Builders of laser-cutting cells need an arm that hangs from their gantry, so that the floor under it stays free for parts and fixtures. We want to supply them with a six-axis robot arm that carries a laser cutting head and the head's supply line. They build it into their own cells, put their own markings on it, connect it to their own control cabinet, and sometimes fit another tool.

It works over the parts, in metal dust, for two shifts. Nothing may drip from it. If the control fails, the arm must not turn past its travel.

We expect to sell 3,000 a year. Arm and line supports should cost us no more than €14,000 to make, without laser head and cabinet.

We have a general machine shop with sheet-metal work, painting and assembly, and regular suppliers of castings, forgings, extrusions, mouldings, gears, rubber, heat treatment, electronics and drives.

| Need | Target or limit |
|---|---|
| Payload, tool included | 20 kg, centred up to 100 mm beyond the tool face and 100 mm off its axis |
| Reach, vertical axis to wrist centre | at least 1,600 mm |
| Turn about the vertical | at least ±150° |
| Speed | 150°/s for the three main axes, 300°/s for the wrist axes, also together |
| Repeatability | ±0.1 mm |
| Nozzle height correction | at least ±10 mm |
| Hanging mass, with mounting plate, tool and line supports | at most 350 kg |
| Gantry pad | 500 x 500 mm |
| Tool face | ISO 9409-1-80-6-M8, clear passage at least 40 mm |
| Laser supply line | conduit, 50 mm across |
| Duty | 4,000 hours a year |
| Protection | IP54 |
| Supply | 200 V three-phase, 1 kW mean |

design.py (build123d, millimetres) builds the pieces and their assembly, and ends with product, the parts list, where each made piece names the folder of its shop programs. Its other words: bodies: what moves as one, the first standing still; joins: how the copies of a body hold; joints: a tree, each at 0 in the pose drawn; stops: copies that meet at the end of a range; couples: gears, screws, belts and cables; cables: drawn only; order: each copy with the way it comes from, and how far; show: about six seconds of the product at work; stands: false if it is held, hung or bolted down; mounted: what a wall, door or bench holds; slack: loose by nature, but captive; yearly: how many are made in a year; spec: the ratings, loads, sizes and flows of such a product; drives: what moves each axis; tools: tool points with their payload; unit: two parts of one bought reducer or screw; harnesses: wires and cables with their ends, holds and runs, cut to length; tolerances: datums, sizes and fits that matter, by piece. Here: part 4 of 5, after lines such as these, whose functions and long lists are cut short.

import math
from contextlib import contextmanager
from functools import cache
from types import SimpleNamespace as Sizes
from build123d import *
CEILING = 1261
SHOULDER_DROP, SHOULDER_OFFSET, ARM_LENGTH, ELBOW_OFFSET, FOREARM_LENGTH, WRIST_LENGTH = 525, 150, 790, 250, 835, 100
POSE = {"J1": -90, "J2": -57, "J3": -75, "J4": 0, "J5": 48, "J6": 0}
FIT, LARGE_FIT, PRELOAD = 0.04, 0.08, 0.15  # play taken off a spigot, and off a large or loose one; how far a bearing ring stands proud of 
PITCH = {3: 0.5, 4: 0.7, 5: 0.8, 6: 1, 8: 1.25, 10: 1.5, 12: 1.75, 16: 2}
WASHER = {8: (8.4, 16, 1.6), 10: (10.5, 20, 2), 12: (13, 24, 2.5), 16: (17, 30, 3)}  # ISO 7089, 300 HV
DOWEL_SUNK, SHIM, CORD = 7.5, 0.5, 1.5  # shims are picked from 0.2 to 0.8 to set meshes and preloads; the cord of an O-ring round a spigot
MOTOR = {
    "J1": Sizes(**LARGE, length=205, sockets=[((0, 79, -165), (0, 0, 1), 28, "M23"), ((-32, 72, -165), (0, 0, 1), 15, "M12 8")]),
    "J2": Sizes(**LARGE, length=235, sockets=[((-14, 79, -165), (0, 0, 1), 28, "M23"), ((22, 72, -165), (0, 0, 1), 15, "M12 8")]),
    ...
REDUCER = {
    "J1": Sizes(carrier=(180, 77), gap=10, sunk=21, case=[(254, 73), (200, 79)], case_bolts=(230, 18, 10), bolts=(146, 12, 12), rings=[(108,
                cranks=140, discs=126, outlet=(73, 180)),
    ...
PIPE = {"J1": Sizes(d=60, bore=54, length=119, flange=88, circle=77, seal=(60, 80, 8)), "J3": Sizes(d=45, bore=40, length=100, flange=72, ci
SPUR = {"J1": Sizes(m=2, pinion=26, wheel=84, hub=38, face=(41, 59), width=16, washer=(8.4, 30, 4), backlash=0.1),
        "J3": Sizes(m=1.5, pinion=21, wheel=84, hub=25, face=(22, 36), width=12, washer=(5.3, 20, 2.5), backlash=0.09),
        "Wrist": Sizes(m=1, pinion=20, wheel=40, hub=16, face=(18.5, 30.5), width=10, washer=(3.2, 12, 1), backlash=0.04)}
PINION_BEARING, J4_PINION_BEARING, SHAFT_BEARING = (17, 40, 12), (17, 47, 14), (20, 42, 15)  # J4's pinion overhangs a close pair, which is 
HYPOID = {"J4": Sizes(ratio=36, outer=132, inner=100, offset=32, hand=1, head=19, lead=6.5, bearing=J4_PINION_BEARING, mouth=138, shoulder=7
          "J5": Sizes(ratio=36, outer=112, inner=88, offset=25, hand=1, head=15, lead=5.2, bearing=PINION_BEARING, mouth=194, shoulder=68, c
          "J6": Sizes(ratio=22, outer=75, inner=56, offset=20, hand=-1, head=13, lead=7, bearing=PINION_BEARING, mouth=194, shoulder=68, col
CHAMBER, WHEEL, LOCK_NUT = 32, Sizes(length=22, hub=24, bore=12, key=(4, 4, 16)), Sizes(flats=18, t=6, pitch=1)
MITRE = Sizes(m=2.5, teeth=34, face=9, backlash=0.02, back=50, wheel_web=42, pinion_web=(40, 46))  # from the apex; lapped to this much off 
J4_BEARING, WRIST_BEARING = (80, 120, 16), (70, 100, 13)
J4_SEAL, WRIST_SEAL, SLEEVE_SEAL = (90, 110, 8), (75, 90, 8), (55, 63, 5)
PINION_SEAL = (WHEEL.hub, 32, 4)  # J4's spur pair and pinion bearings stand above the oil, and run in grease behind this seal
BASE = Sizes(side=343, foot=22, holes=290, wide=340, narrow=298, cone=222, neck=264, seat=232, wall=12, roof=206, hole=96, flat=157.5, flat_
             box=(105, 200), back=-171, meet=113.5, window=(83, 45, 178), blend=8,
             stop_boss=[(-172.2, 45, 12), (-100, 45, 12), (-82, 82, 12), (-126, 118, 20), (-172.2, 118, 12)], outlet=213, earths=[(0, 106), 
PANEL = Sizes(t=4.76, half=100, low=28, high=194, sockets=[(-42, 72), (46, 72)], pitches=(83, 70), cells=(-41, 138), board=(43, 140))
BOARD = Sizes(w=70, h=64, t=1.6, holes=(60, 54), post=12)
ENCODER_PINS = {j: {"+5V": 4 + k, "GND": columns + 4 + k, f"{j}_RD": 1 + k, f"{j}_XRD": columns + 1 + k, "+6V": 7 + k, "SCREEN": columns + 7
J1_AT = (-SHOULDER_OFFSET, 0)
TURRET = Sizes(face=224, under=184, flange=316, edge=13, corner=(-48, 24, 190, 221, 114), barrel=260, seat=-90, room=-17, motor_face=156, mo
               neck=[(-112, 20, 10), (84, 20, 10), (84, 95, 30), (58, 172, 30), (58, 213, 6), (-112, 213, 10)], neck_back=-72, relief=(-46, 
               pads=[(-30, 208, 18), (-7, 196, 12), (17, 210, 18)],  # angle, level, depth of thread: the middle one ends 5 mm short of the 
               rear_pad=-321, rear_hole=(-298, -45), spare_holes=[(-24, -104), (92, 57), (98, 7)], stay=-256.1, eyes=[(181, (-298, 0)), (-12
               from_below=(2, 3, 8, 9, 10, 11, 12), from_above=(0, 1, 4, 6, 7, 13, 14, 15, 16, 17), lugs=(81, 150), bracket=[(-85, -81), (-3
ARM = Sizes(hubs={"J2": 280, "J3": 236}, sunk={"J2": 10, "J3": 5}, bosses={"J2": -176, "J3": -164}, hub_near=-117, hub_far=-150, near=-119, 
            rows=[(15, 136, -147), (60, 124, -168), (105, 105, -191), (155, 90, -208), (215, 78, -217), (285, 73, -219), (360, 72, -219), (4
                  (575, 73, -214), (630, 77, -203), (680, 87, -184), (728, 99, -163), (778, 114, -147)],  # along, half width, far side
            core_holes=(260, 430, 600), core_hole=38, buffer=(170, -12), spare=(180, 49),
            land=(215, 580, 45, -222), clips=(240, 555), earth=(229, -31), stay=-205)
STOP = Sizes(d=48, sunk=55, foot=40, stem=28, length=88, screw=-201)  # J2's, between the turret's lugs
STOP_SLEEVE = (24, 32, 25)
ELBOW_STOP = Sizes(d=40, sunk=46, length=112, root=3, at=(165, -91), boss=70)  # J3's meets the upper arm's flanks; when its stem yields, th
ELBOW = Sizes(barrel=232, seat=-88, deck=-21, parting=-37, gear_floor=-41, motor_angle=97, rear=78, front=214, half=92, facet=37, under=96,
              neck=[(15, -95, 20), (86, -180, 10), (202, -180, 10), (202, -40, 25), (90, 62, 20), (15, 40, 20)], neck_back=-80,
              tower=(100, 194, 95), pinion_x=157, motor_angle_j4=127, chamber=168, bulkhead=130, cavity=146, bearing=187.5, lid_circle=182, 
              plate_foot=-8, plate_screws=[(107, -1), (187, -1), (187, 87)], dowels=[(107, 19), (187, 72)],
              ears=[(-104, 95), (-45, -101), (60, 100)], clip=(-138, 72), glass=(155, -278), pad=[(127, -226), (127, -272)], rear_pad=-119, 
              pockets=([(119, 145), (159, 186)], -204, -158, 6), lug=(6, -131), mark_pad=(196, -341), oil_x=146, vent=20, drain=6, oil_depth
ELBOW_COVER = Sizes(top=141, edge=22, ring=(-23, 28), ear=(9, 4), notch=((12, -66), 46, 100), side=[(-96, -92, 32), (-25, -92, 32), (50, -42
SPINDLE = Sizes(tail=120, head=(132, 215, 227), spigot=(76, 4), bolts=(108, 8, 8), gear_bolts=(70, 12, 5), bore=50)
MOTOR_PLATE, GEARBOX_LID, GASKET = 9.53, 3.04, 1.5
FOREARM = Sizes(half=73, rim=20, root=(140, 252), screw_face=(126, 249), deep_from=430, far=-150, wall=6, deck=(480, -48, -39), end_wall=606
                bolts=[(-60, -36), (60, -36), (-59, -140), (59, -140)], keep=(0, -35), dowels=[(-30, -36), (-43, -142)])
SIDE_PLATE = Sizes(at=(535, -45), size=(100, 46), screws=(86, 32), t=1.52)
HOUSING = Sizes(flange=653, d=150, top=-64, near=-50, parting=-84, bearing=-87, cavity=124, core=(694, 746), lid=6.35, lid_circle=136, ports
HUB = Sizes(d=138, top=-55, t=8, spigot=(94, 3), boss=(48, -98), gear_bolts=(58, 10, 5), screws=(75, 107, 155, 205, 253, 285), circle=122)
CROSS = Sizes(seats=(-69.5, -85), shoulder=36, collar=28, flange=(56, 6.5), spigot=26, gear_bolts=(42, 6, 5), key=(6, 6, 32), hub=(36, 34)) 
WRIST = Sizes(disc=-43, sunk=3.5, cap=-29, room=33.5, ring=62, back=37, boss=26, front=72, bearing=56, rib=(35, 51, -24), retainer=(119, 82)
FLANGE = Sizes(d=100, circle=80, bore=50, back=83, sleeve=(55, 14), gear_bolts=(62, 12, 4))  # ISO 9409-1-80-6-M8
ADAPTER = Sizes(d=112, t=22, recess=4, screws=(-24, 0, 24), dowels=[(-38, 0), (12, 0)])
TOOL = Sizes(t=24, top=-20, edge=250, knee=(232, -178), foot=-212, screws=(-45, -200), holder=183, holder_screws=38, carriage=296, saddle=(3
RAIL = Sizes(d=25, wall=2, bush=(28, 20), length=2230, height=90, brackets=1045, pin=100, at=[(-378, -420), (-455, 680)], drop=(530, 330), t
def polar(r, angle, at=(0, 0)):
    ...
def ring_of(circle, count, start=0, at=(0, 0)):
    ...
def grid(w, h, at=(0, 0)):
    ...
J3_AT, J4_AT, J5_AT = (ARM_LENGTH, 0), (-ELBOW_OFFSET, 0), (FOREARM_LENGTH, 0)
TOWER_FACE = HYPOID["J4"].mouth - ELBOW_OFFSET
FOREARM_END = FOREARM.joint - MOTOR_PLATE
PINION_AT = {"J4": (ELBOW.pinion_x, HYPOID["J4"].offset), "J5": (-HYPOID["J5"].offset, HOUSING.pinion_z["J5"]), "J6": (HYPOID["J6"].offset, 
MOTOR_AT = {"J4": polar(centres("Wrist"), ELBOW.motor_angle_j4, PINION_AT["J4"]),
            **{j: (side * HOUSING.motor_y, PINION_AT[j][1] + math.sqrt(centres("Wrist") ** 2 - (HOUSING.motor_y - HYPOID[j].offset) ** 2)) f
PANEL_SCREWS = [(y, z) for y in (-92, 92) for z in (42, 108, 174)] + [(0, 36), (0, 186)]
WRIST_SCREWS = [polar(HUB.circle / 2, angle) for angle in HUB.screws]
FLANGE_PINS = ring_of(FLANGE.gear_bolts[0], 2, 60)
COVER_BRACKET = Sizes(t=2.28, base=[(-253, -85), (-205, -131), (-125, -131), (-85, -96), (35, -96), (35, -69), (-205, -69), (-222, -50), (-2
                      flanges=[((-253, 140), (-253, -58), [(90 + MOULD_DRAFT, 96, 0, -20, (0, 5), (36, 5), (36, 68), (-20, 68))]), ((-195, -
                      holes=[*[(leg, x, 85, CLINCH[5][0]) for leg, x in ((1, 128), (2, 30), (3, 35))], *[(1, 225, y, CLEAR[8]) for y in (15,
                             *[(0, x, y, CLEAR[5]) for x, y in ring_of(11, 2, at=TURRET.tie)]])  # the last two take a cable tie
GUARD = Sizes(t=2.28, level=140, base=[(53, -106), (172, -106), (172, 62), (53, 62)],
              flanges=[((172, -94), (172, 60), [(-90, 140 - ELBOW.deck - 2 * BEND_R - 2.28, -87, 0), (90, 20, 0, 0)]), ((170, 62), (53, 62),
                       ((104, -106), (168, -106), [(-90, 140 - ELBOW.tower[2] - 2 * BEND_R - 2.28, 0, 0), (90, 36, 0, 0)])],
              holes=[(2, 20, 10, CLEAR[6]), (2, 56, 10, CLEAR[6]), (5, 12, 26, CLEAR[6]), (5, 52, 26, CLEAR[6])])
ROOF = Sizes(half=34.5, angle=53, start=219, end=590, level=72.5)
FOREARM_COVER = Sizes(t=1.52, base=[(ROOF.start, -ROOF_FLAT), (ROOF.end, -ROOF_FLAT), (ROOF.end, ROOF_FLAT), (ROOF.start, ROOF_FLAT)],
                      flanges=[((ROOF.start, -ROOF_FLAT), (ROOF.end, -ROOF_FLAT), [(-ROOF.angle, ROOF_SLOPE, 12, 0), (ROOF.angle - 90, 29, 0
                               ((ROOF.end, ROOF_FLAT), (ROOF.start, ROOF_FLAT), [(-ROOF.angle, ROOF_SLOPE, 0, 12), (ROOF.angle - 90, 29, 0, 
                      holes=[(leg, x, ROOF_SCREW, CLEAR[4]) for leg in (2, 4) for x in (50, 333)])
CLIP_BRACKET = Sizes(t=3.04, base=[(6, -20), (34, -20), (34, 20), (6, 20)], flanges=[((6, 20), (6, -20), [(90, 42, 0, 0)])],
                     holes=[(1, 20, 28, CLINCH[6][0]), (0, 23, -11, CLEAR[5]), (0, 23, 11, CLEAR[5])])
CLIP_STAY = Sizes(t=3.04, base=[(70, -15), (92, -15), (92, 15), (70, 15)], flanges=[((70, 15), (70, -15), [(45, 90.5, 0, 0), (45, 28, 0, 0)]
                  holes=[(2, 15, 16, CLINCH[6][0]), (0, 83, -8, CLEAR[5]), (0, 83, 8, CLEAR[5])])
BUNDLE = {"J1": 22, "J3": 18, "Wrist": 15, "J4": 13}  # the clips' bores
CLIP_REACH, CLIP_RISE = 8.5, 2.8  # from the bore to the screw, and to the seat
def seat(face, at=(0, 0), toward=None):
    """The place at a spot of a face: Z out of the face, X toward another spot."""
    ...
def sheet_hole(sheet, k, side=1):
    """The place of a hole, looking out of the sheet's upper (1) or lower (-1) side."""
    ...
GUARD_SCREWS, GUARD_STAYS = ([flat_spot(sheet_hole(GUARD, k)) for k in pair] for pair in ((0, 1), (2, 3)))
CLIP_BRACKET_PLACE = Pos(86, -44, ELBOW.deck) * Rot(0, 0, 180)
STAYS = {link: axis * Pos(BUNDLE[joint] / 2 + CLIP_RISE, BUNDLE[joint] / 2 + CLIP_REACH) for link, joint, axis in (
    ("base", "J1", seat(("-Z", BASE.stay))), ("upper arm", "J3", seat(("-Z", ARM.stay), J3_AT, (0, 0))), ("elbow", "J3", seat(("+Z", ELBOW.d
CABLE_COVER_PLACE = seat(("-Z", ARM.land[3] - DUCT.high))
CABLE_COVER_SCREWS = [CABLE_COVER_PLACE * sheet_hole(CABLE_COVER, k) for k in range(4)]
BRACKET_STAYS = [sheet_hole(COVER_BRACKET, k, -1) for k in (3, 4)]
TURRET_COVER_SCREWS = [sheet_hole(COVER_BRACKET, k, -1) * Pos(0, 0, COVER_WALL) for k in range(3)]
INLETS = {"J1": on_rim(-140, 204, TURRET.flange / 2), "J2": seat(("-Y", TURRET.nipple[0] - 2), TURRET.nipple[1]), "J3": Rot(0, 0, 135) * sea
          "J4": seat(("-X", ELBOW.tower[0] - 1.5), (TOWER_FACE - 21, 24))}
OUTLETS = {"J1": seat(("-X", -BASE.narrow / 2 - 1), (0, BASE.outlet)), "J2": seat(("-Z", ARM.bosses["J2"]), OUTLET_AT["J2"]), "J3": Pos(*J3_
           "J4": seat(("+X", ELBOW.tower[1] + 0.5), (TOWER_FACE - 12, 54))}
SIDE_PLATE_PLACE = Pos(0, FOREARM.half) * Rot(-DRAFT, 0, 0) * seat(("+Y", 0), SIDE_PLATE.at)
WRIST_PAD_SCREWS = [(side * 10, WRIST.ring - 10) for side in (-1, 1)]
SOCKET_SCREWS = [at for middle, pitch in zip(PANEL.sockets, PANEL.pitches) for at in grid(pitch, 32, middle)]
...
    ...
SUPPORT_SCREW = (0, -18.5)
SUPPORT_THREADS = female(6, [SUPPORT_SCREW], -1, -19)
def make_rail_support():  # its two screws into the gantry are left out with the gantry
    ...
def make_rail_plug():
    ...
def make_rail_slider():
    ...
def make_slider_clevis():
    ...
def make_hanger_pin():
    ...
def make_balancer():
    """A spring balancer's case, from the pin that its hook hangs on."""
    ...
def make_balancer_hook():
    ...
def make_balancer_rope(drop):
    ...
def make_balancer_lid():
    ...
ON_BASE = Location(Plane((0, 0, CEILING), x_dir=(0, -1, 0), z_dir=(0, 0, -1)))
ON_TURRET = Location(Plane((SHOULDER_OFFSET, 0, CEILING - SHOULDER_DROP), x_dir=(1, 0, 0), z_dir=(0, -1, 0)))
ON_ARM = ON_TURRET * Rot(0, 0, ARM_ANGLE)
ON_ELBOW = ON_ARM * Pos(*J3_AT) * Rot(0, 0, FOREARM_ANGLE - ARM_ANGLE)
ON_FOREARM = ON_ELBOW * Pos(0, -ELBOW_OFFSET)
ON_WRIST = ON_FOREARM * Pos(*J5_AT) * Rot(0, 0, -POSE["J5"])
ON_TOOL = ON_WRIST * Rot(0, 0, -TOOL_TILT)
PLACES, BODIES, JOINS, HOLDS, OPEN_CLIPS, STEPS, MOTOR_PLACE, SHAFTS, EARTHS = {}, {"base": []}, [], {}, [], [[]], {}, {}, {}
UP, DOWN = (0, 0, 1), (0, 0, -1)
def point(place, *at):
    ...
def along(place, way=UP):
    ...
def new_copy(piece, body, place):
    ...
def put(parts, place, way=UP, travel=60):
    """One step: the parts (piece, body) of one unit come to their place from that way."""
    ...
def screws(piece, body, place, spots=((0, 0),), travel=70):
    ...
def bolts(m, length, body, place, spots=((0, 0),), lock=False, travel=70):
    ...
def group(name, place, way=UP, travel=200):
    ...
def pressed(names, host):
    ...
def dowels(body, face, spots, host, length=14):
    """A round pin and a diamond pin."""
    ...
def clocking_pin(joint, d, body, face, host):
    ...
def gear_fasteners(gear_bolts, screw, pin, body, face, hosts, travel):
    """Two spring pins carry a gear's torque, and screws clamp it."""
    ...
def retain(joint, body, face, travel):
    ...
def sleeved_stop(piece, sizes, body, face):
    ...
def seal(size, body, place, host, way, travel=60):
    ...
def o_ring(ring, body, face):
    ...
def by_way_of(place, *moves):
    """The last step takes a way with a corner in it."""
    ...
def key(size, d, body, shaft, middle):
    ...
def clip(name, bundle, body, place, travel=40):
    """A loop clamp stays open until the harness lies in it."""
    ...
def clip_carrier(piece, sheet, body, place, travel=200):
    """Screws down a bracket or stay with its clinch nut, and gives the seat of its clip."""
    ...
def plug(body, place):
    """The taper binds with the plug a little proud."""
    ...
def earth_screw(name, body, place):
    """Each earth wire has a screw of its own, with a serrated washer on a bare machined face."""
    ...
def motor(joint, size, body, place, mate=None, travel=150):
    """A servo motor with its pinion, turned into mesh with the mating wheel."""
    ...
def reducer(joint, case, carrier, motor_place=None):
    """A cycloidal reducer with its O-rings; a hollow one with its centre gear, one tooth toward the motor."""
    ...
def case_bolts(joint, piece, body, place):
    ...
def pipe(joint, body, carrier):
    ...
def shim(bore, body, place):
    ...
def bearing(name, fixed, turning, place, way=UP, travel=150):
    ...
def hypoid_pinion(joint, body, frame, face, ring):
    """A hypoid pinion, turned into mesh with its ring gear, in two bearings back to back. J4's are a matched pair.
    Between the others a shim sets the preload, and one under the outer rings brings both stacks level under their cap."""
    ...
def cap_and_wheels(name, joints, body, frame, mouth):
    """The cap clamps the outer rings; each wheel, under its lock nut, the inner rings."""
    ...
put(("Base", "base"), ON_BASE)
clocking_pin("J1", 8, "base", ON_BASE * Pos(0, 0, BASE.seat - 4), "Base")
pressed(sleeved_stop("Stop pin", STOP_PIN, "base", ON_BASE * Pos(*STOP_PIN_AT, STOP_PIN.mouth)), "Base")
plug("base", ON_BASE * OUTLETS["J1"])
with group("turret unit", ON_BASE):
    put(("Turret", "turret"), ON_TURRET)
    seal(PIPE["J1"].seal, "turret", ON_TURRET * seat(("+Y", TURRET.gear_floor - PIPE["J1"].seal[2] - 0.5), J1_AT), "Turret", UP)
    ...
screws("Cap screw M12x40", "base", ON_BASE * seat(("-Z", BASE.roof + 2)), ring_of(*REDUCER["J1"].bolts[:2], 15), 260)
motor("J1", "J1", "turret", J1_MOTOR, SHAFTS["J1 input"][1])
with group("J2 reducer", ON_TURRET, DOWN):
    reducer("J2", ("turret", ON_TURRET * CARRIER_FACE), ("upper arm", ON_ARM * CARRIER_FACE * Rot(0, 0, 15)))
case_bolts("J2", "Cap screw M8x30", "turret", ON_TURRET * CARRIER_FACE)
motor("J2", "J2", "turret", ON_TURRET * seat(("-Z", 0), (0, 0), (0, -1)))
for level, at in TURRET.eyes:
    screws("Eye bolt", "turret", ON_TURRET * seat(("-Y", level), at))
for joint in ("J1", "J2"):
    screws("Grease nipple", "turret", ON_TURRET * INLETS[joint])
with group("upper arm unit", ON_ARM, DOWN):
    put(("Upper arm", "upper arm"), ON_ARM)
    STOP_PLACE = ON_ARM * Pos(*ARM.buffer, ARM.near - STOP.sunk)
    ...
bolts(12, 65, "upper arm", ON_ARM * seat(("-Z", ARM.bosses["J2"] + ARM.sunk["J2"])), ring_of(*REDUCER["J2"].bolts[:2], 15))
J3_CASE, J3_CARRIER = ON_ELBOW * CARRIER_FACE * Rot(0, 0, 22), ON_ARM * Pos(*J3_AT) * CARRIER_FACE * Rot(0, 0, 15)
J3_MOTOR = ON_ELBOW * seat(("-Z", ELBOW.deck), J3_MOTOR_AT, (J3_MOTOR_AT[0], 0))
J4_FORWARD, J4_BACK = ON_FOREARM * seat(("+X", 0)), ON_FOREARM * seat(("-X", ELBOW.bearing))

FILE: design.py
with group("elbow unit", ON_ELBOW):
    put(("Elbow housing", "elbow"), ON_ELBOW)
    sleeved_stop("Elbow stop", ELBOW_STOP, "elbow", ON_ELBOW * seat(("-Z", ELBOW.neck_back), ELBOW_STOP.at))
    bolts(8, 30, "elbow", ON_ELBOW * Pos(*ELBOW_STOP.at, ELBOW.deck), lock=True)
    seal(J4_SEAL, "elbow", J4_BACK * Pos(0, 0, -J4_BEARING[2] - J4_SEAL[2] - 0.5), "Elbow housing", UP, 150)
    bearing("J4 bearing", "elbow", "forearm", J4_FORWARD * Pos(0, 0, ELBOW.bearing), DOWN)
    retain("J4", "elbow", J4_BACK, 130)
    put(("J4 spindle", "forearm"), J4_FORWARD, UP, 120)
    clocking_pin("J4", 5, "forearm", J4_FORWARD * Pos(0, 0, SPINDLE.head[2]), "J4 spindle")
    shim(J4_BEARING[0], "forearm", J4_BACK)
    put(("J4 ring gear", "forearm"), J4_BACK * Pos(0, 0, SHIM), UP, 130)
    gear_fasteners(SPINDLE.gear_bolts, 16, 20, "forearm", J4_BACK * Pos(0, 0, SHIM + RING["J4"].web), ("J4 ring gear", "J4 spindle"), 130)
    seal(PINION_SEAL, "elbow", ON_ELBOW * seat(("-Y", HYPOID["J4"].shoulder - ELBOW_OFFSET - 0.5), PINION_AT["J4"]), "Elbow housing", DOWN, 80)
    hypoid_pinion("J4", "elbow", ON_ELBOW, ("+Y", -ELBOW_OFFSET), J4_BACK)
    cap_and_wheels("J4", ["J4"], "elbow", ON_ELBOW, ("+Y", TOWER_FACE))
    o_ring((ELBOW.cavity, CORD), "elbow", ON_FOREARM * seat(("-X", ELBOW.bulkhead)))
    with group("J4 bulkhead unit", J4_BACK, UP, 100):
        put(("J4 bulkhead", "elbow"), J4_FORWARD * Pos(0, 0, ELBOW.bulkhead))
        seal(PIPE["J1"].seal, "elbow", J4_FORWARD * Pos(0, 0, ELBOW.bulkhead + 4.5 - PIPE["J1"].seal[2]), "J4 bulkhead", UP)
    screws("Cap screw M4x12", "elbow", ON_FOREARM * seat(("-X", ELBOW.bulkhead - 6)), ring_of(ELBOW.bulkhead_circle, 6))
    TOWER = ON_ELBOW * seat(("+Y", TOWER_FACE))
    dowels("elbow", TOWER, [(x, -z) for x, z in ELBOW.dowels], "Elbow housing")
    put(("J4 motor plate", "elbow"), ON_ELBOW * seat(("-Y", TOWER_FACE + MOTOR_PLATE)), DOWN)
    screws("Cap screw M6x20", "elbow", TOWER * Pos(0, 0, MOTOR_PLATE), [(x, -z) for x, z in ELBOW.plate_screws])
    motor("J4", "Wrist", "elbow", ON_ELBOW * seat(("-Y", TOWER_FACE + MOTOR_PLATE), MOTOR_AT["J4"]), SHAFTS["J4 pinion"][1])
    screws("Oil sight glass", "elbow", ON_ELBOW * Pos(*ELBOW.glass, ELBOW.half + 3))
    screws("Button screw M6x8", "elbow", ON_ELBOW * Pos(*ELBOW.pad[0], ELBOW.half + 4))  # blanks a hole for the user's equipment
    seal(PIPE["J3"].seal, "elbow", ON_ELBOW * seat(("-Z", ELBOW.gear_floor + PIPE["J3"].seal[2] + 0.5)), "Elbow housing", UP, 80)
    with group("J3 reducer", ON_ELBOW, DOWN):
        reducer("J3", ("elbow", J3_CASE), ("upper arm", J3_CARRIER), J3_MOTOR)
    case_bolts("J3", "Cap screw M8x30", "elbow", J3_CASE)
    pipe("J3", "upper arm", J3_CARRIER)
    motor("J3", "J3", "elbow", J3_MOTOR, SHAFTS["J3 input"][1])
    for joint in ("J3", "J4"):
        screws("Grease nipple", "elbow", ON_ELBOW * INLETS[joint])
    for outlet in (OUTLETS["J4"], *OIL_PORTS):
        plug("elbow", ON_ELBOW * outlet)
bolts(10, 55, "upper arm", ON_ARM * seat(("-Z", ARM.bosses["J3"] + ARM.sunk["J3"]), J3_AT), ring_of(*REDUCER["J3"].bolts[:2], 15))

# Forearm and wrist
put(("Forearm", "forearm"), ON_FOREARM, (1, 0, 0))
bolts(8, 35, "forearm", J4_FORWARD * Pos(0, 0, FOREARM.screw_face[1]), ring_of(*SPINDLE.bolts[:2], 22.5), lock=True, travel=40)  # 25 N m: 18 kN, 130 MPa under each washer
J5_FORWARD, J5_BACK = ON_FOREARM * Pos(*J5_AT), seat(("-Z", HOUSING.bearing))
J6_AXIS, CROSS_SHAFT = ON_WRIST * seat(("+X", 0)), ON_WRIST
SHAFTS["J6 cross shaft"] = ("wrist", CROSS_SHAFT)
with group("wrist unit", J4_FORWARD):
    put(("Wrist housing", "forearm"), ON_FOREARM)
    seal(WRIST_SEAL, "forearm", J5_FORWARD * J5_BACK * Pos(0, 0, -WRIST_BEARING[2] - WRIST_SEAL[2] - 0.5), "Wrist housing", UP, 100)
    bearing("Wrist bearing", "forearm", "wrist", J5_FORWARD * Pos(0, 0, HOUSING.bearing), DOWN)
    retain("J5", "forearm", J5_FORWARD * J5_BACK, 80)
    UPPER_CUP, LOWER_CUP = ON_WRIST * Pos(0, 0, CROSS.seats[0]), ON_WRIST * seat(("-Z", CROSS.seats[1]))
    with group("J5 hub unit", ON_WRIST):  # the shim between the cones sets their preload; those outside them set the two meshes
        put(("J5 hub", "wrist"), ON_WRIST)
        clocking_pin("J5", 5, "wrist", ON_WRIST * Pos(0, 0, HUB.top), "J5 hub")
        bearing("Cross shaft bearing", "wrist", "J6 cross shaft", UPPER_CUP)
        with group("J6 cross shaft unit", ON_WRIST):
            put(("J6 cross shaft", "J6 cross shaft"), CROSS_SHAFT)
            put(("Mitre pinion", "J6 cross shaft"), CROSS_SHAFT * seat(("-Z", 0)), DOWN)
            gear_fasteners(CROSS.gear_bolts, 12, 12, "J6 cross shaft", CROSS_SHAFT * Pos(0, 0, -MITRE.pinion_web[0]), ("Mitre pinion", "J6 cross shaft"), 60)
            shim(SHAFT_BEARING[0], "J6 cross shaft", UPPER_CUP * seat(("-Z", SHAFT_BEARING[2] + SHIM)))
        put(("Cross shaft spacer", "J6 cross shaft"), UPPER_CUP * seat(("-Z", 0)), UP, 100)
        shim(SHAFT_BEARING[0], "J6 cross shaft", LOWER_CUP * Pos(0, 0, -SHIM))
        bearing("Cross shaft bearing", "wrist", "J6 cross shaft", LOWER_CUP)
    shim(WRIST_BEARING[0], "wrist", ON_WRIST * J5_BACK)
    J5_RING, J6_RING = ON_WRIST * J5_BACK * Pos(0, 0, SHIM), CROSS_SHAFT * seat(("-Z", RING6_BACK))
    put(("J5 ring gear", "wrist"), J5_RING, UP, 80)
    gear_fasteners(HUB.gear_bolts, 16, 20, "wrist", J5_RING * Pos(0, 0, RING["J5"].web), ("J5 ring gear", "J5 hub"), 80)
    shim(SHAFT_BEARING[0], "J6 cross shaft", J6_RING * Pos(0, 0, -SHIM))
    for turn in (0, 180):
        key(CROSS.key, SHAFT_BEARING[0], "J6 cross shaft", CROSS_SHAFT * Rot(0, 0, turn), CROSS_KEY)
        by_way_of(CROSS_SHAFT * Rot(0, 0, turn), (5, 0, 0), (0, 0, -60))
    put(("J6 ring gear", "J6 cross shaft"), J6_RING)
    put(("End washer M8", "J6 cross shaft"), J6_RING * Pos(0, 0, CROSS.hub[1]))
    screws("Cap screw M8x20, thread lock", "J6 cross shaft", J6_RING * Pos(0, 0, CROSS.hub[1] + SPUR["J1"].washer[2]))
    for joint, ring in (("J5", J5_RING), ("J6", J6_RING)):
        hypoid_pinion(joint, "forearm", ON_FOREARM, ("-X", FOREARM_LENGTH), ring)
    cap_and_wheels("Wrist", ["J5", "J6"], "forearm", ON_FOREARM, ("-X", FOREARM.joint))
    WRIST_LID = J5_FORWARD * seat(("-Z", FOREARM.far - 1 - 0.8 * GASKET))
    put(("Wrist gasket", "forearm"), WRIST_LID * Pos(0, 0, -0.9 * GASKET))
    put(("Wrist lid", "forearm"), WRIST_LID)
    screws("Cap screw M4x16, thread lock", "forearm", WRIST_LID * Pos(0, 0, HOUSING.lid), ring_of(HOUSING.lid_circle, 8, 22.5))
    for at in ring_of(HOUSING.ports, 2, 90):
        plug("forearm", WRIST_LID * Pos(*at, HOUSING.lid))
    dowels("forearm", ON_FOREARM * seat(("-X", FOREARM.joint)), [(y, -z) for y, z in FOREARM.dowels], "Wrist housing", 24)  # they pass the motor plate and locate the wrist in the forearm
    put(("Wrist motor plate", "forearm"), J4_FORWARD * Pos(0, 0, FOREARM_END), DOWN)
    screws("Cap screw M6x20", "forearm", J4_FORWARD * Pos(*FOREARM.keep, HOUSING.flange), travel=30)
    for joint in ("J5", "J6"):
        motor(joint, "Wrist", "forearm", J4_FORWARD * Pos(*MOTOR_AT[joint], FOREARM_END), SHAFTS[f"{joint} pinion"][1])
for side in (-1, 1):
    for piece, rise in (("Washer M8", 0), ("Cap screw M8x40, thread lock", WASHER[8][2])):
        screws(piece, "forearm", J4_FORWARD * Pos(0, 0, HOUSING.flange + rise), [at for at in FOREARM.bolts if side * at[0] > 0])
        by_way_of(J4_FORWARD, (0, 0, 45), (side * 150, 0, 0))
with group("wrist body unit", ON_WRIST):
    put(("Wrist body", "wrist"), ON_WRIST)
    seal(SLEEVE_SEAL, "wrist", J6_AXIS * Pos(0, 0, WRIST.room - SLEEVE_SEAL[2]), "Wrist body", UP)
    o_ring((HUB.spigot[0], CORD), "wrist", ON_WRIST * seat(("-Z", HUB.top)))
    o_ring((WRIST_BEARING[1], CORD), "wrist", J6_AXIS * Pos(0, 0, WRIST.front + PRELOAD))
    with group("flange unit", J6_AXIS):
        put(("J6 retainer", "wrist"), J6_AXIS)
        seal(WRIST_SEAL, "wrist", ON_WRIST * seat(("-X", WRIST.lip)), "J6 retainer", UP)
        put(("Tool flange", "flange"), J6_AXIS, UP, 80)
        bearing("Wrist bearing", "wrist", "flange", J6_AXIS * Pos(0, 0, WRIST.bearing), DOWN)
        WHEEL_PINS = screws("Spring pin 4x16", "flange", J6_AXIS * seat(("-Z", WRIST.bearing + PRELOAD - 8)), [(x, -y) for x, y in FLANGE_PINS])
        put(("Mitre wheel", "flange"), J6_AXIS, DOWN)
        for host in ("Tool flange", "Mitre wheel"):
            pressed(WHEEL_PINS, host)
        for piece, sunk in (("Sealing washer", 11), ("Cap screw M4x45, thread lock", 10)):
            screws(piece, "flange", J6_AXIS * Pos(0, 0, WRIST_LENGTH - sunk), ring_of(*FLANGE.gear_bolts[:2], 15))
    screws("Cap screw M4x16, thread lock", "wrist", J6_AXIS * Pos(0, 0, WRIST.retainer[1]), ring_of(WRIST.circle, 6))
    screws("Button screw M4x8", "wrist", ON_WRIST * seat(("-X", WRIST.pad)), [(y, -z) for y, z in WRIST_PAD_SCREWS])
screws("Cap screw M6x16, thread lock", "wrist", ON_WRIST * Pos(0, 0, WRIST.disc - WRIST.sunk), WRIST_SCREWS, 120)
JOINS += [["J4 motor plate-1", "Elbow housing-1", "glue"], ["Wrist motor plate-1", "Wrist housing-1", "glue"]]  # flange sealant keeps the oil in, and the screws carry

# Harness clips, connector panel and covers
PANEL_PLACE = ON_BASE * seat(("+X", BASE.back - 0.8 * GASKET - PANEL.t))
PANEL_OUTSIDE, BOARD_PLACE = PANEL_PLACE * seat(("-Z", 0)), PANEL_PLACE * Pos(*PANEL.board, PANEL.t + BOARD.post)
JOINS.append([put(("Harness grommet", "turret"), ON_TURRET * seat(("+Y", TURRET.motor_face - 6), J1_AT)), "Turret-1", "press"])
by_way_of(ON_TURRET, (0, -17, 0), (-70, 0, -20))
for name, bundle, link, frame in (("base", "J1", "base", ON_BASE), ("hub", "J3", "upper arm", ON_ARM), ("elbow", "J3", "elbow", ON_ELBOW)):
    clip(name, bundle, link, clip_carrier("Clip stay", CLIP_STAY, link, frame * STAYS[link]), 20)
clip("pipe", "J1", "turret", ON_TURRET * seat(("-X", TURRET.clip_face), TURRET.clip, (TURRET.clip[0], -100)), 22)
clip("loop", "J3", "turret", ON_TURRET * seat(("-Y", TURRET.under - 4), TURRET.loop_clip, polar(1, -25, TURRET.loop_clip)))
for name, x in zip(("shoulder", "arm"), ARM.clips):
    clip(name, "J3", "upper arm", ON_ARM * seat(("-Z", ARM.land[3]), (x, BUNDLE["J3"] / 2 + CLIP_REACH), (x, 100)))
clip("guard", "Wrist", "elbow", clip_carrier("Clip bracket", CLIP_BRACKET, "elbow", ON_ELBOW * CLIP_BRACKET_PLACE) * Rot(0, 0, 90))
STEPS[-1][-1] |= {"from": along(ON_ELBOW), "travel": 150}  # it slides down its bracket, past the motor
clip("tower", "J4", "elbow", ON_ELBOW * seat(("-X", ELBOW.tower[0] + 1), ELBOW.clip, polar(1, -48, ELBOW.clip)))
clip("forearm", "J4", "forearm", ON_FOREARM * seat(("+Z", FOREARM.deck[2] + 1), FOREARM.deck_clip, (FOREARM.deck_clip[0], -100)), 120)
clip("floor", "J4", "forearm", ON_FOREARM * seat(("+Z", FOREARM.clip_face), FOREARM.clip, (FOREARM.clip[0], -100)), 120)
# Each clamp is shut with its axis in the middle of its range, so that the harness twists alike both ways
for name, body, place, travel in OPEN_CLIPS:
    (HOLDS[name]["after"],) = screws("Cap screw M6x12, thread lock", body, place, travel=travel)
earth_screw("arm earth", "upper arm", ON_ARM * seat(("-Z", ARM.land[3]), ARM.earth))
for name, (x, y) in zip(("base earth", "arm bond"), BASE.earths):
    earth_screw(name, "base", ON_BASE * seat(("-Z", BASE.post), (x, y), (x - 1, y)))
with group("connector panel", PANEL_PLACE, DOWN):
    put(("Connector plate", "base"), PANEL_PLACE)
    put(("Panel gasket", "base"), PANEL_PLACE * Pos(0, 0, PANEL.t - 0.1 * GASKET))
    for piece, at in zip(("Power socket", "Signal socket", "Battery box"), PANEL.sockets + [PANEL.cells]):
        put((piece, "base"), PANEL_PLACE * Pos(*at), DOWN, 90)
    screws("Button screw M4x8", "base", PANEL_OUTSIDE * Pos(0, 0, 4), [(x, -y) for x, y in SOCKET_SCREWS + CELL_SCREWS])
    earth_screw("plate earth", "base", PANEL_PLACE * Pos(*EARTH_AT, PANEL.t) * Rot(0, 0, 180))
    screws("Board standoff", "base", BOARD_PLACE * Pos(0, 0, -BOARD.post), grid(*BOARD.holes))
    put(("Encoder board", "base"), BOARD_PLACE)
    screws("Cap screw M3x8", "base", BOARD_PLACE * Pos(0, 0, BOARD.t), grid(*BOARD.holes))
screws("Button screw M5x12", "base", PANEL_OUTSIDE, [(x, -y) for x, y in PANEL_SCREWS])
with group("gearbox lid unit", J4_BACK, UP, 40):
    LID_PLACE = J4_FORWARD * Pos(0, 0, ELBOW.rear - GEARBOX_LID)
    put(("Gearbox lid", "elbow"), LID_PLACE)
    JOINS.append([put(("Passage grommet", "elbow"), LID_PLACE * seat(("-Z", GEARBOX_LID))), "Gearbox lid-1", "snap"])
by_way_of(ON_FOREARM, (-4, 0, 0), (0, -250, 0))
screws("Cap screw M5x12, thread lock", "elbow", LID_PLACE * seat(("-Z", 0)), ring_of(ELBOW.lid_circle, 8, 22.5), 30)
with group("cover bracket unit", ON_TURRET, (-1, -1, 0)):
    put(("Cover bracket", "turret"), ON_TURRET)
    pressed([put(("Clinch nut M5", "turret"), ON_TURRET * sheet_hole(COVER_BRACKET, k)) for k in range(3)], "Cover bracket")
for place in BRACKET_STAYS:
    screws("Cap screw M8x16, thread lock", "turret", ON_TURRET * place, travel=22)
screws("Cap screw M6x12, thread lock", "turret", ON_TURRET * Pos(0, 0, COVER_BRACKET.t), TURRET.bracket)
put(("Turret cover", "turret"), ON_TURRET, UP, 250)
for place in TURRET_COVER_SCREWS:
    screws("Button screw M5x8", "turret", ON_TURRET * place)
put(("Cable cover", "upper arm"), ON_ARM * CABLE_COVER_PLACE)
for place in CABLE_COVER_SCREWS:
    screws("Button screw M5x12", "upper arm", ON_ARM * place)
put(("Elbow cover", "elbow"), ON_ELBOW, UP, 200)
screws("Button screw M5x12", "elbow", ON_ELBOW * Pos(0, 0, ELBOW.deck + ELBOW_COVER.ear[1]), ELBOW.ears)
put(("Motor guard", "elbow"), ON_ELBOW * Pos(0, 0, GUARD.level), UP, 200)
for level, spots in ((ELBOW.deck, GUARD_SCREWS), (ELBOW.tower[2], GUARD_STAYS)):
    screws("Cap screw M6x12, thread lock", "elbow", ON_ELBOW * Pos(0, 0, level + GUARD.t), spots)
put(("Side plate", "forearm"), ON_FOREARM * SIDE_PLATE_PLACE, UP, 30)
screws("Button screw M4x8", "forearm", ON_FOREARM * SIDE_PLATE_PLACE * Pos(0, 0, SIDE_PLATE.t), grid(*SIDE_PLATE.screws), 30)
put(("Forearm cover", "forearm"), ON_FOREARM * Pos(0, 0, ROOF.level), UP, 100)
for k in range(len(FOREARM_COVER.holes)):
    screws("Button screw M4x8", "forearm", ON_FOREARM * Pos(0, 0, ROOF.level) * sheet_hole(FOREARM_COVER, k), travel=30)

put(("Gantry plate", "base"), ON_BASE * seat(("-Z", 0)))
for at in grid(BASE.holes, BASE.holes):
    for piece, rise in (("Washer M16", 0), ("Cap screw M16x45, thread lock", WASHER[16][2])):
        screws(piece, "base", ON_BASE * Pos(*at, BASE.foot - 2 + rise))
        by_way_of(ON_BASE, (0, 0, 55), (*at, 0))
ADAPTER_PLACE, SADDLE_PLACE = J6_AXIS * Pos(0, 0, WRIST_LENGTH), ON_TOOL * seat(("+X", TOOL.carriage), (TOOL.saddle[1], 0))
HOLDER_PLACE = ON_TOOL * seat(("+Y", TOOL.top), (TOOL.holder, 0))
pressed(screws("Diamond pin 8x14", "flange", ADAPTER_PLACE * Pos(FLANGE.circle / 2, 0, -DOWEL_SUNK)), "Tool flange")
with group("tool holder", J6_AXIS):
    put(("Tool adapter", "flange"), ADAPTER_PLACE)
    dowels("flange", ADAPTER_PLACE * Pos(0, 0, ADAPTER.t), ADAPTER.dowels, "Tool adapter")
    put(("Tool bracket", "flange"), ON_TOOL, polar(1, TOOL_TILT))
    screws("Cap screw M8x25", "flange", ADAPTER_PLACE * seat(("-Z", 9.5)), [(x, 0) for x in ADAPTER.screws])
screws("Cap screw M8x20", "flange", ADAPTER_PLACE * Pos(0, 0, ADAPTER.t - 11), ring_of(FLANGE.circle, 6, 30))
put([("Height slide", "flange"), ("Height slide cover", "flange"), ("Height slide motor", "flange"), ("Height slide carriage", "head")], ON_TOOL, (1, 0, 0))
screws("Cap screw M6x20", "flange", ON_TOOL * seat(("+X", TOOL.edge + 10)), [(y, 0) for y in TOOL.screws])
put(("Head saddle", "head"), SADDLE_PLACE)
screws("Cap screw M5x16", "head", SADDLE_PLACE * Pos(0, 0, 10), grid(40, 20))
put([("Laser head", "head"), ("Laser head window drawer", "head")], ON_TOOL, (1, 0, 0))
STEPS[-1][-1]["put"] += [new_copy(f"Laser head {part}", "head", ON_TOOL * HEAD_AXIS) for part in ("nozzle", "collimator", "lock ring")]
STEPS[-1][-1]["put"] += [new_copy("Laser head fitting", "head", ON_TOOL * place) for place in HEAD_FITTINGS]
screws("Cap screw M5x16", "head", SADDLE_PLACE * Pos(0, 0, TOOL.saddle[0] - TOOL.carriage + 6), grid(78, 32))
earth_screw("bracket earth", "flange", ON_TOOL * BRACKET_EARTH)
earth_screw("head earth", "head", SADDLE_PLACE * SADDLE_EARTH)
put(("Conduit holder", "flange"), HOLDER_PLACE)
screws("Cap screw M6x20", "flange", HOLDER_PLACE * Pos(0, 0, 10), ring_of(2 * TOOL.holder_screws, 2))
HANGERS = []
for k, ((x, y), drop, turn) in enumerate(zip(RAIL.at, RAIL.drop, RAIL.turn), 1):
    rail, body = Pos(0, y, CEILING + RAIL.height), f"slider {k}"
    supports = [put(("Rail support", "base"), rail * Pos(side * RAIL.brackets, 0) * Rot(0, 0, 0 if y < 0 else 180)) for side in (-1, 1)]
    STEPS[-1], second = STEPS[-1][:-1], {"put": supports[1:], "from": (1, 0, 0), "travel": 120}
    JOINS += [[support, f"Rail-{k}", "clamp"] for support in supports]
    put(("Rail", "base"), rail, (1, 0, 0), 120)
    put(("Rail slider", body), rail * Pos(x, 0), (1, 0, 0), RAIL.length)
    STEPS[-1][-1]["put"] += [new_copy("Rail slider bush", body, rail * seat(("+X", x + start))) for start in (-34, 34 - RAIL.bush[1])]
    STEPS[-1][-1]["put"].append(new_copy("Rail slider clevis", body, rail * Pos(x, 0)))
    STEPS[-1].append(second)
    for place in PLACES["Rail support"][-2:]:
        screws("Cap screw M6x35", "base", place * Pos(*SUPPORT_SCREW, 19))
    JOINS += [[put(("Rail plug", "base"), rail * seat(end)), f"Rail-{k}", "press"] for end in (("-X", -RAIL.length / 2), ("+X", RAIL.length / 2))]
    hook = rail * Pos(x, 0, -RAIL.pin)
    parts = {"hook": hook, "hanger": hook * Pos(0, 0, -drop), **dict.fromkeys(("case", "lid", "rope"), hook * Rot(0, 0, turn))}
    STEPS[-1].append({"put": [new_copy(f"{RAIL.names[k - 1]} balancer {part}", f"balancer {k}", place) for part, place in parts.items()], "from": DOWN, "travel": 80})
    screws("Hanger pin", body, hook * seat(("-Y", -14)))
    HANGERS.append([f"balancer {k}", point(hook, 0, 0, -drop), (0, -1, 0)])

# ---------------------------------------------------------------- parts list
YELLOW, YELLOW_PLASTIC, GREY = "#f5d31c paint", "#f5d31c plastic", "#3a3c40 paint"
IRON, CAST_ALLOY, ALLOY, STEEL, GEAR_STEEL, SHEET = "ductile iron", "aluminium A356", "aluminium 6061-T6", "steel C45", "case-hardening steel 16MnCr5", "steel DC01"
TOUGH_STEEL = "structural steel S355"  # A356 comes from the foundry as T6, and 42CrMo4 from the mill quenched and tempered
PIECES, SHAPES = {}, {}


def made(name, material, finish):
    folder = name.lower().replace(" ", "_")
    PIECES[name], SHAPES[name] = {"folder": folder, "material": material, "finish": finish}, (globals()["make_" + folder],)


def bought(name, sold_as, shape, material=None, finish=None, **more):
    PIECES[name], SHAPES[name] = {"bought": sold_as, **({"material": material} if material else {}), **({"finish": finish} if finish else {}), **more}, shape


def male(m, length):
    return [{"male": True, "d": m, "pitch": PITCH[m], "from": (0, 0, 0), "to": (0, 0, -length)}]

for names, material, finish in [
    (["Base"], IRON, GREY), (["Turret"], IRON, YELLOW), (["Upper arm", "Elbow housing", "Forearm", "Wrist housing", "Wrist body"], CAST_ALLOY, YELLOW),
    (["Turret cover", "Elbow cover"], "PC-ABS V0", YELLOW_PLASTIC), (["Cover bracket", "Motor guard"], TOUGH_STEEL, YELLOW), (["Cable cover"], SHEET, YELLOW),
    (["J4 bearing cap", "Wrist bearing cap"], TOUGH_STEEL, "zinc steel"), (["Stop post", "Stop pin", "Elbow stop"], TOUGH_STEEL, "blackened steel"), (["Stop dog"], "alloy steel 42CrMo4", YELLOW),
    (["Wrist gasket", "Panel gasket"], "rubber NBR", "black rubber"),
    (["Forearm cover", "Wrist lid"], "aluminium 5052-H32", YELLOW), (["Connector plate"], SHEET, GREY), (["Gearbox lid"], SHEET, "black paint"), (["Gantry plate"], "mild steel S235", "black paint"),
    (["Clip bracket", "Clip stay"], SHEET, "zinc steel"), (["J4 motor plate", "Wrist motor plate"], ALLOY, YELLOW), (["J4 bulkhead"], ALLOY, "aluminium"), (["J5 hub"], STEEL, YELLOW),
    (["J4 spindle", "J4 retainer", "J5 retainer", "J6 retainer", "Tool flange", "J6 cross shaft", "J1 cable pipe", "J3 cable pipe", "Long spacer", "Outer spacer", "Cross shaft spacer"], STEEL, "blackened steel"),
    (["J1 pinion", "J3 pinion", "Wrist pinion", "J1 centre gear", "J3 centre gear", "Wrist wheel"], GEAR_STEEL, "steel"),
    (["Tool adapter", "Tool bracket", "Head saddle"], ALLOY, "black"), (["Rail", "Side plate"], "stainless steel 304", "stainless steel"), (["Encoder board"], "FR4", "green plastic"),
]:
    for name in names:
        made(name, material, finish)

MOTORS_SOLD = {"J1": ("2.5 kW, 8 N m, 4000 rpm, 130 mm flange, brake 8 N m", (5600, 1900, 1900, 400)), "J2": ("2.7 kW, 12 N m, 4000 rpm, 130 mm flange, brake 12 N m", (7800, 2800, 2200, 400)),
               "J3": ("1.2 kW, 4.5 N m, 4000 rpm, 90 mm flange, brake 5 N m", (2600, 1000, 900, 250)), "Wrist": ("500 W, 1.3 N m, 5000 rpm, 60 mm flange, brake 1.3 N m", (800, 330, 330, 110))}
for size, (rating, grams) in MOTORS_SOLD.items():
    s, sold_as = MOTOR[size], f"AC servo motor 200 V, {rating}, shaft oil seal, winding thermistor, absolute encoder"  # every shaft ends in oil or grease
    bought(f"{size} motor stator", sold_as, (make_motor_stator, size), "steel", "black paint", grams=grams[0])
    bought(f"{size} motor rotor", sold_as, (make_motor_rotor, size), "steel", "steel", grams=grams[1], threads=female(s.end, [(0, 0)], s.shaft[1], s.shaft[1] - 3 * s.end))
    bought(f"{size} motor brake", sold_as, (make_motor_brake, size), "steel", "dark grey paint", grams=grams[2])
    bought(f"{size} motor encoder", sold_as, (make_motor_encoder, size), "PBT", "#c0281e plastic", grams=grams[3])
REDUCER_RATIO = {"J1": 36.75, "J2": 125.21, "J3": 32.54}  # input to carrier, as each motor rides with the case
REDUCERS_SOLD = {"J1": ("hollow, size 120C, rated 1176 N m, peak 2940 N m, moment 3920 N m", (9800, 8600, 1100)), "J2": ("size 160N, rated 1600 N m, peak 4000 N m, moment 4000 N m", (6600, 15500, 650)),
                 "J3": ("hollow, size 50C, rated 490 N m, peak 1225 N m, moment 1764 N m", (4400, 6200, 700))}
for joint, (rating, grams) in REDUCERS_SOLD.items():
    sold_as = f"cycloidal reducer {REDUCER_RATIO[joint]}:1 with angular contact main bearings and output seal, {rating}"
    bought(f"{joint} reducer case", sold_as, (make_reducer_case, joint), "steel", "blackened steel", grams=grams[0], threads=CASE_THREADS if joint == "J1" else [])
    bought(f"{joint} reducer carrier", sold_as, (make_reducer_carrier, joint), "steel", "blackened steel", grams=grams[1], threads=CARRIER_THREADS[joint])
    if joint in PIPE:
        bought(f"{joint} reducer input", sold_as, (make_reducer_input, joint), "steel", "steel", grams=grams[2], threads=INPUT_THREADS[joint])
    else:
        bought("J2 input gear", sold_as, (make_j2_input_gear,), "steel", "steel", grams=grams[2])
for joint, h in HYPOID.items():
    sold_as = f"high-ratio hypoid reducer set {h.ratio}:1, ring gear {h.outer} mm with its pinion, hardened and lapped"
    bought(f"{joint} ring gear", sold_as, (make_ring_gear, joint) if joint in RING else (make_j6_ring_gear,), "hardened steel", "steel")
    bought(f"{joint} hypoid pinion", sold_as, (make_hypoid_pinion, joint), "hardened steel", "steel",
           threads=[{"male": True, "d": WHEEL.bore, "pitch": LOCK_NUT.pitch, "from": (0, 0, wheel_end(joint) - 3), "to": (0, 0, wheel_end(joint) + LOCK_NUT.t + 1.5)}])
MITRE_SOLD = f"module {MITRE.m}, {MITRE.teeth} teeth, hardened, lapped with its mate to {2 * MITRE.backlash} mm of play"
bought("Mitre pinion", f"mitre gear, {MITRE_SOLD}, bore {CROSS.spigot}", (make_mitre_pinion,), "hardened steel", "steel")
bought("Mitre wheel", f"mitre ring gear, {MITRE_SOLD}, bore {FLANGE.sleeve[0]}", (make_mitre_wheel,), "hardened steel", "steel", threads=MITRE_THREADS)
for side, outer in (("outer", True), ("inner", False)):
    for name, size, load, grams in (("J4 bearing", J4_BEARING, 42.1, (300, 400)), ("Wrist bearing", WRIST_BEARING, 27.7, (150, 200))):
        bought(f"{name} {side} ring", "crossed roller bearing {} x {} x {}, split outer ring, {} kN".format(*size, load), (make_roller_ring, size, outer), "bearing steel", "ground steel", grams=grams[outer])
    for name, kind, shape, size in (("Pinion bearing", "angular contact ball bearing 7203 B for pairing", make_ball_ring, PINION_BEARING),
                                    ("J4 pinion bearing", "angular contact ball bearing 7303 B for pairing", make_ball_ring, J4_PINION_BEARING), ("Cross shaft bearing", "taper roller bearing 32004 X", make_taper_ring, SHAFT_BEARING)):
        bought(f"{name} {side} ring", "{}, {} x {} x {}".format(kind, *size), (shape, size, outer), "bearing steel", "ground steel")
for name in PLACES:
    kind, _, size = name.removesuffix(", thread lock").rpartition(" ")
    numbers = [float(n) if "." in n else int(n) for n in size.lstrip("M").split("x") if n.replace(".", "").isdigit()]
    if kind.endswith(" screw"):
        standard, shape = {"Cap screw": ("ISO4762", make_cap_screw), "Button screw": ("ISO7380", make_button_screw)}[kind]
        bought(name, f"{standard} {size}", (shape, *numbers), finish="blackened steel" if kind == "Cap screw" else "zinc steel")
    elif kind == "Dowel":
        bought(name, f"ISO2338 {size}", (make_dowel, *numbers))
    elif kind == "Spring pin":
        bought(name, "slotted spring pin ISO 8752 {} x {}, heavy duty".format(*numbers), (make_spring_pin, *numbers), "spring steel", "blackened steel")
    elif kind == "Diamond pin":
        bought(name, "hardened locating pin with diamond head, {} x {}".format(*numbers), (make_diamond_pin, *numbers), "hardened steel", "steel")
    elif kind == "Washer":
        bought(name, f"ISO7089 {size}", (make_ring, *WASHER[numbers[0]]), finish="blackened steel")
    elif kind == "Clinch nut":
        bought(name, f"CLINCH {size}", (make_clinch_nut, *numbers))
    elif kind == "Shim":
        bought(name, "shim ring {} x {} x {}, steel".format(*numbers, SHIM), (make_ring, *numbers, SHIM), "steel", "steel")
    elif kind == "O-ring":
        bought(name, f"ORING {size}", (make_o_ring, *numbers))
    elif kind == "Key":
        bought(name, "parallel key DIN6885 A {} x {} x {}, steel C45".format(*numbers), (make_key, numbers), "steel", "steel")
    elif kind == "Lip seal":
        bought(name, "rotary shaft seal {} x {} x {}, type A, fkm".format(*numbers), (make_lip_seal, *numbers), "rubber FKM", "black rubber")
    elif kind == "End washer":
        washer = next(s.washer for s in SPUR.values() if int(s.washer[0]) == numbers[0])
        bought(name, "shaft end washer {} x {} x {}".format(*washer), (make_ring, *washer), "steel", "zinc steel")
    elif kind == "Harness clip":
        bought(name, f"cushioned loop clamp DIN 3016-1 for a {size} mm bundle, long tab, M6", (make_clip_band, *numbers), "zinc steel", "zinc steel")
        bought(f"Harness clip liner {size}", PIECES[name]["bought"], (make_clip_liner, *numbers), "rubber", "black rubber")
SLIDE_SOLD, HEAD_SOLD = "ball screw linear actuator, 30 mm stroke, with 100 W servo motor, brake and encoder", "fibre laser 3D cutting head with capacitive height sensor and QBH socket"
bought("Pinion nut, thread lock", f"ISO4035 M{WHEEL.bore}x{LOCK_NUT.pitch}", (make_lock_nut,), finish="blackened steel")
bought("Earth screw", "ISO7380 M4x8", (make_button_screw, 4, 8))
bought("Earth lock washer", "serrated lock washer DIN6798 A 4.3", (make_ring, *EARTH_WASHER), "spring steel", "zinc steel")
bought("Eye bolt", "eye bolt DIN580 M10", (make_eye_bolt,), "steel", "zinc steel", threads=male(10, 17))
for name, bush in (("Stop buffer", (STOP.stem, STOP.d, STOP.length - STOP.foot)), ("Stop sleeve", STOP_SLEEVE)):
    bought(name, "urethane bush {:.0f} x {} x {}, 90 Shore A".format(*bush), (make_ring, *bush), "rubber", "black rubber")
bought("Grease nipple", "grease nipple DIN71412 A M6", (make_grease_nipple,), "steel", "zinc steel", threads=male(6, 5.5))
bought("Oil plug", "taper screw plug DIN906 M8x1, steel, hexagon socket 4", (make_oil_plug,), "mild steel S235", "blackened steel", grams=2.5, threads=[{**male(8, 8)[0], "pitch": 1, "taper": "1:16"}])
bought("Sealing washer", "bonded seal M4, 4.5 x 7 x 1, nitrile", (make_ring, 4.5, 7, 1), "steel", "zinc steel")
bought("Oil sight glass", "oil sight glass M16 with its sealing ring", (make_sight_glass,), "aluminium", "chrome", threads=male(16, 9))
bought("Passage grommet", "rubber grommet for a 64 mm hole in 3 mm sheet", (make_grommet,), "rubber", "black rubber")
bought("Harness grommet", f"split conical grommet for a {TURRET.cable_way} mm bore and a {BUNDLE['J1']} mm bundle, IP 54", (make_harness_grommet,), "rubber", "black rubber")
bought("Power socket", "heavy-duty panel connector, size 10B, modules of 8 poles 16 A 400 V, 12 poles 10 A 250 V and 17 poles 10 A 160 V, with earth", (make_panel_socket, PANEL.pitches[0]),
       "aluminium", "grey paint", grams=260)
bought("Signal socket", "heavy-duty panel connector, size 6B, 24 poles 10 A, 250 V, coded", (make_panel_socket, PANEL.pitches[1]), "aluminium", "grey paint", grams=170)
bought("Battery box", "panel battery box with four alkaline D cells, 6 V, lid outside", (make_battery_box,), "ABS", "black plastic", grams=680)
bought("Board standoff", "hexagon standoff M3 x 12, male and female", (make_standoff,), "brass", "nickel", threads=male(3, 5) + female(3, [(0, 0)], BOARD.post, BOARD.post - 8))
bought("Height slide", SLIDE_SOLD, (make_slide_body,), "aluminium", "black", grams=625)
bought("Height slide cover", SLIDE_SOLD, (make_slide_cover,), "aluminium", "aluminium", grams=25)
bought("Height slide motor", SLIDE_SOLD, (make_slide_motor,), "steel", "dark grey paint", grams=550)
bought("Height slide carriage", SLIDE_SOLD, (make_slide_carriage,), "steel", "blackened steel", grams=300, threads=CARRIAGE_THREADS)
for part, shape, finish, grams in (("", make_head_body, "dark grey paint", 800), (" window drawer", make_head_drawer, "aluminium", 60), (" nozzle", make_head_nozzle, "stainless steel", 280),
                                   (" collimator", make_head_collimator, "aluminium", 330), (" lock ring", make_head_lock_ring, "#4f8a35 paint", 80), (" fitting", make_head_fitting, "nickel", 5)):
    bought("Laser head" + part, HEAD_SOLD, (shape,), "aluminium", finish, grams=grams)
bought("Conduit holder", "hinged conduit clamp for 50 mm corrugated conduit", (make_conduit_holder,), "PA6", "black plastic")
bought("Hanger pin", "shoulder screw ISO7379 12 x 20, M10", (make_hanger_pin,), "steel", "blackened steel", threads=[{**male(10, 36)[0], "from": (0, 0, -20)}])
bought("Rail support", "shaft support SK25, slit clamp", (make_rail_support,), "aluminium", "aluminium", threads=SUPPORT_THREADS)
bought("Rail plug", "tube end plug or cap, plug for tube dia. 25 x 1-2.5", (make_rail_plug,), "polyethylene", "grey plastic", grams=3)
SLIDER_SOLD = "tool rail slider for 25 mm round rail, with clevis and two PTFE-lined bushes"
bought("Rail slider", SLIDER_SOLD, (make_rail_slider,), "aluminium", "aluminium")
bought("Rail slider clevis", SLIDER_SOLD, (make_slider_clevis,), "aluminium", "black paint", threads=female(10, [(0, -RAIL.pin)], 6, 22, "Y"))
bought("Rail slider bush", SLIDER_SOLD, (make_ring, RAIL.d + 0.1, *RAIL.bush), "mild steel strip with sintered bronze and PTFE lining", "steel", grams=19)
for side, drop, travel in zip(RAIL.names, RAIL.drop, (2, 1.5)):
    for part, shape, finish, grams in (("case", (make_balancer,), "#f2b90f paint", 1200), ("hook", (make_balancer_hook,), "#f2b90f paint", 150), ("lid", (make_balancer_lid,), "zinc steel", 90),
                                       ("rope", (make_balancer_rope, drop), "steel", drop // 30), ("hanger", (make_conduit_hanger,), "zinc steel", 80)):
        bought(f"{side} balancer {part}", f"spring balancer 3 to 5 kg, {travel} m travel, with swivel hook and conduit hanger", shape, "steel", finish, grams=grams)


def copies(name):
    function, *sizes = SHAPES[name]
    piece = function(*sizes)
    return [place * piece for place in PLACES[name]]


# ---------------------------------------------------------------- wiring; the sleeved harness runs outside round J2, along the upper arm's back and into J3
def led(frame, *points):
    return [point(frame, *at) for at in points]


def breakout(body, frame, at, way):
    return {"body": body, "at": point(frame, *at), "along": along(frame, way)}


def on_panel(copy, at, depth, by, **more):
    return {"on": copy, "by": by, "at": point(PANEL_PLACE, *at, depth), "out": along(PANEL_PLACE), "row": along(PANEL_PLACE, (1, 0, 0)), **more}


def sleeved(*via):
    """The wires lie loose in a closed sleeve, so that each twists by itself and none rubs on metal."""
    return {"via": list(via), "cover": "sleeve"}


def motor_cores(joint):
    """Net, wire and amps of each pin of a motor's power plug; the last is its leading earth contact."""
    wire, amps, brake = PHASE_WIRE[MOTOR_PLACE[joint][0]]
    return [*[(f"{joint}_{phase}", f"{wire} flex 600 V {colour}", amps) for phase, colour in zip("UVW", ("red", "white", "black"))],
            (f"{joint}_BK+", "0.34 mm2 flex yellow", brake), (f"{joint}_BK-", "0.34 mm2 flex blue", brake), ("PE", f"{wire} flex 600 V green-yellow", 0)]


def motor_wires(joint, start, start_pins, end, end_pins):
    return [[net, f"{start}.{a}", f"{end}.{b}", wire, amps] for (net, wire, amps), a, b in zip(motor_cores(joint), start_pins, end_pins)]


def encoder_cable(joint, start, start_pins, end, end_pins):
    """One twisted pair for the 5 V, one for the data, one for the back-up; the screen's drain wire has a pin at each end."""
    cores = zip(ENCODER_PINS[joint], start_pins, end_pins, ("red", "black", "white", "blue", "brown", "grey"), (0.15, 0.15, 0.02, 0.02, 0.02, 0))
    return {"kind": "3x2x0.14 screened robot cable", "d": 4, "from": start, "to": end, "cores": [[net, str(a), str(b), colour, amps] for net, a, b, colour, amps in cores]}


def motor_ends(*joints):
    ends = {}
    for joint in joints:
        size, place, n = MOTOR_PLACE[joint]
        for end, (mouth, out, _, plug) in zip(("motor", "encoder"), MOTOR[size].sockets):
            ends[f"{joint} {end}"] = {"on": f"{size} motor encoder-{n}", "by": plug, "at": point(place, *mouth), "out": along(place, out), "row": along(place, (0, 1, 0)), "keyed": "lead length",
                                      **({"exit": along(ON_ELBOW, DOWN), "row": along(place, (1, 0, 0))} if joint == "J4" else {})}
    return ends


def elbow_plugs(way, other):
    """The sealed plug pairs under the motor guard, at which the forearm's harness comes off. Each motor has its own, M-coded for 630 V and 8 A, with five poles and a leading earth."""
    return {name: {"by": plug, "body": "elbow", "at": point(ON_ELBOW, *at), "out": along(ON_ELBOW, (0, way, 0)), "row": along(ON_ELBOW), "mates": f"{other}.{name}", "keyed": "axis tag and ring colour"}
            for name, plug, at in (("J5 power", "M12 power 6", (88, -24, 112)), ("J6 power", "M12 power 6", (112, -12, 112)), ("wrist data", "M12 12", (66, -16, 112)))}


def holds(*names):
    return {name: HOLDS[name] for name in names}


PHASE_WIRE = {"J1": ("2.5 mm2 PTFE", 11, 0.4), "J2": ("2.5 mm2 PTFE", 11, 0.4), "J3": ("1 mm2", 5, 0.4), "Wrist": ("0.5 mm2", 2.7, 0.1)}  # with the motor's rated amps, and the brake's
PLUG_PINS, PAIR_PINS = range(1, 7), {"J5": range(1, 7), "J6": range(7, 13)}
POWER_PINS = {"16 A": iter(range(1, 9)), "250 V": iter(range(9, 21)), "160 V": iter(range(21, 37))}
ARM_WIRES, ARM_CABLES = [["PE", "power.37", "base earth.1", "2.5 mm2 flex green-yellow"], ["PE", "arm bond.1", "arm earth.1", "1 mm2 flex green-yellow"]], []
for k, joint in enumerate(POSE):
    modules = ["16 A"] * 3 + ["160 V"] * 2 + ["16 A"] if k < 2 else ["250 V"] * 3 + ["160 V"] * 3
    power, data = (f"{joint} power", "wrist data") if joint in PAIR_PINS else (f"{joint} motor", f"{joint} encoder")
    ARM_WIRES += motor_wires(joint, "power", [next(POWER_PINS[module]) for module in modules], power, PLUG_PINS)
    ARM_CABLES.append(encoder_cable(joint, "main axes" if k < 3 else "wrist axes", ENCODER_PINS[joint].values(), data, PAIR_PINS.get(joint, PLUG_PINS)))
HOLDS.update({"panel": breakout("base", ON_BASE, (-25, 88, 22), (0.5, -1, -0.3)), "turret": breakout("turret", ON_TURRET, (J1_AT[0], 38, 0), (0, -1, 0)),
              "strip": {"tie": "Cover bracket-1", "after": "@cover bracket unit", "at": point(ON_TURRET, *TURRET.tie, -10), "along": along(ON_TURRET, (0, 1, 0))},
              "riser": breakout("turret", ON_TURRET, (TURRET.tie[0], TURRET.tie[1] + 24, -10), (0, 1, 0)), "deck": breakout("elbow", ON_ELBOW, (0, 0, 86), UP),
              "fork": breakout("elbow", ON_ELBOW, (96.3, -22, 29), (0, 1, 0)), "plugs": breakout("elbow", ON_ELBOW, (88, -120, 106), (0, -1, -0.5)),
              "trough": breakout("forearm", ON_FOREARM, (375, FOREARM.clip[1] + 15, -79), (1, 0, 0))})
ON_BOARD = {ref: {"board": "Encoder board-1", "ref": ref} for ref in ("J1", "J2", "J3", "J4")}
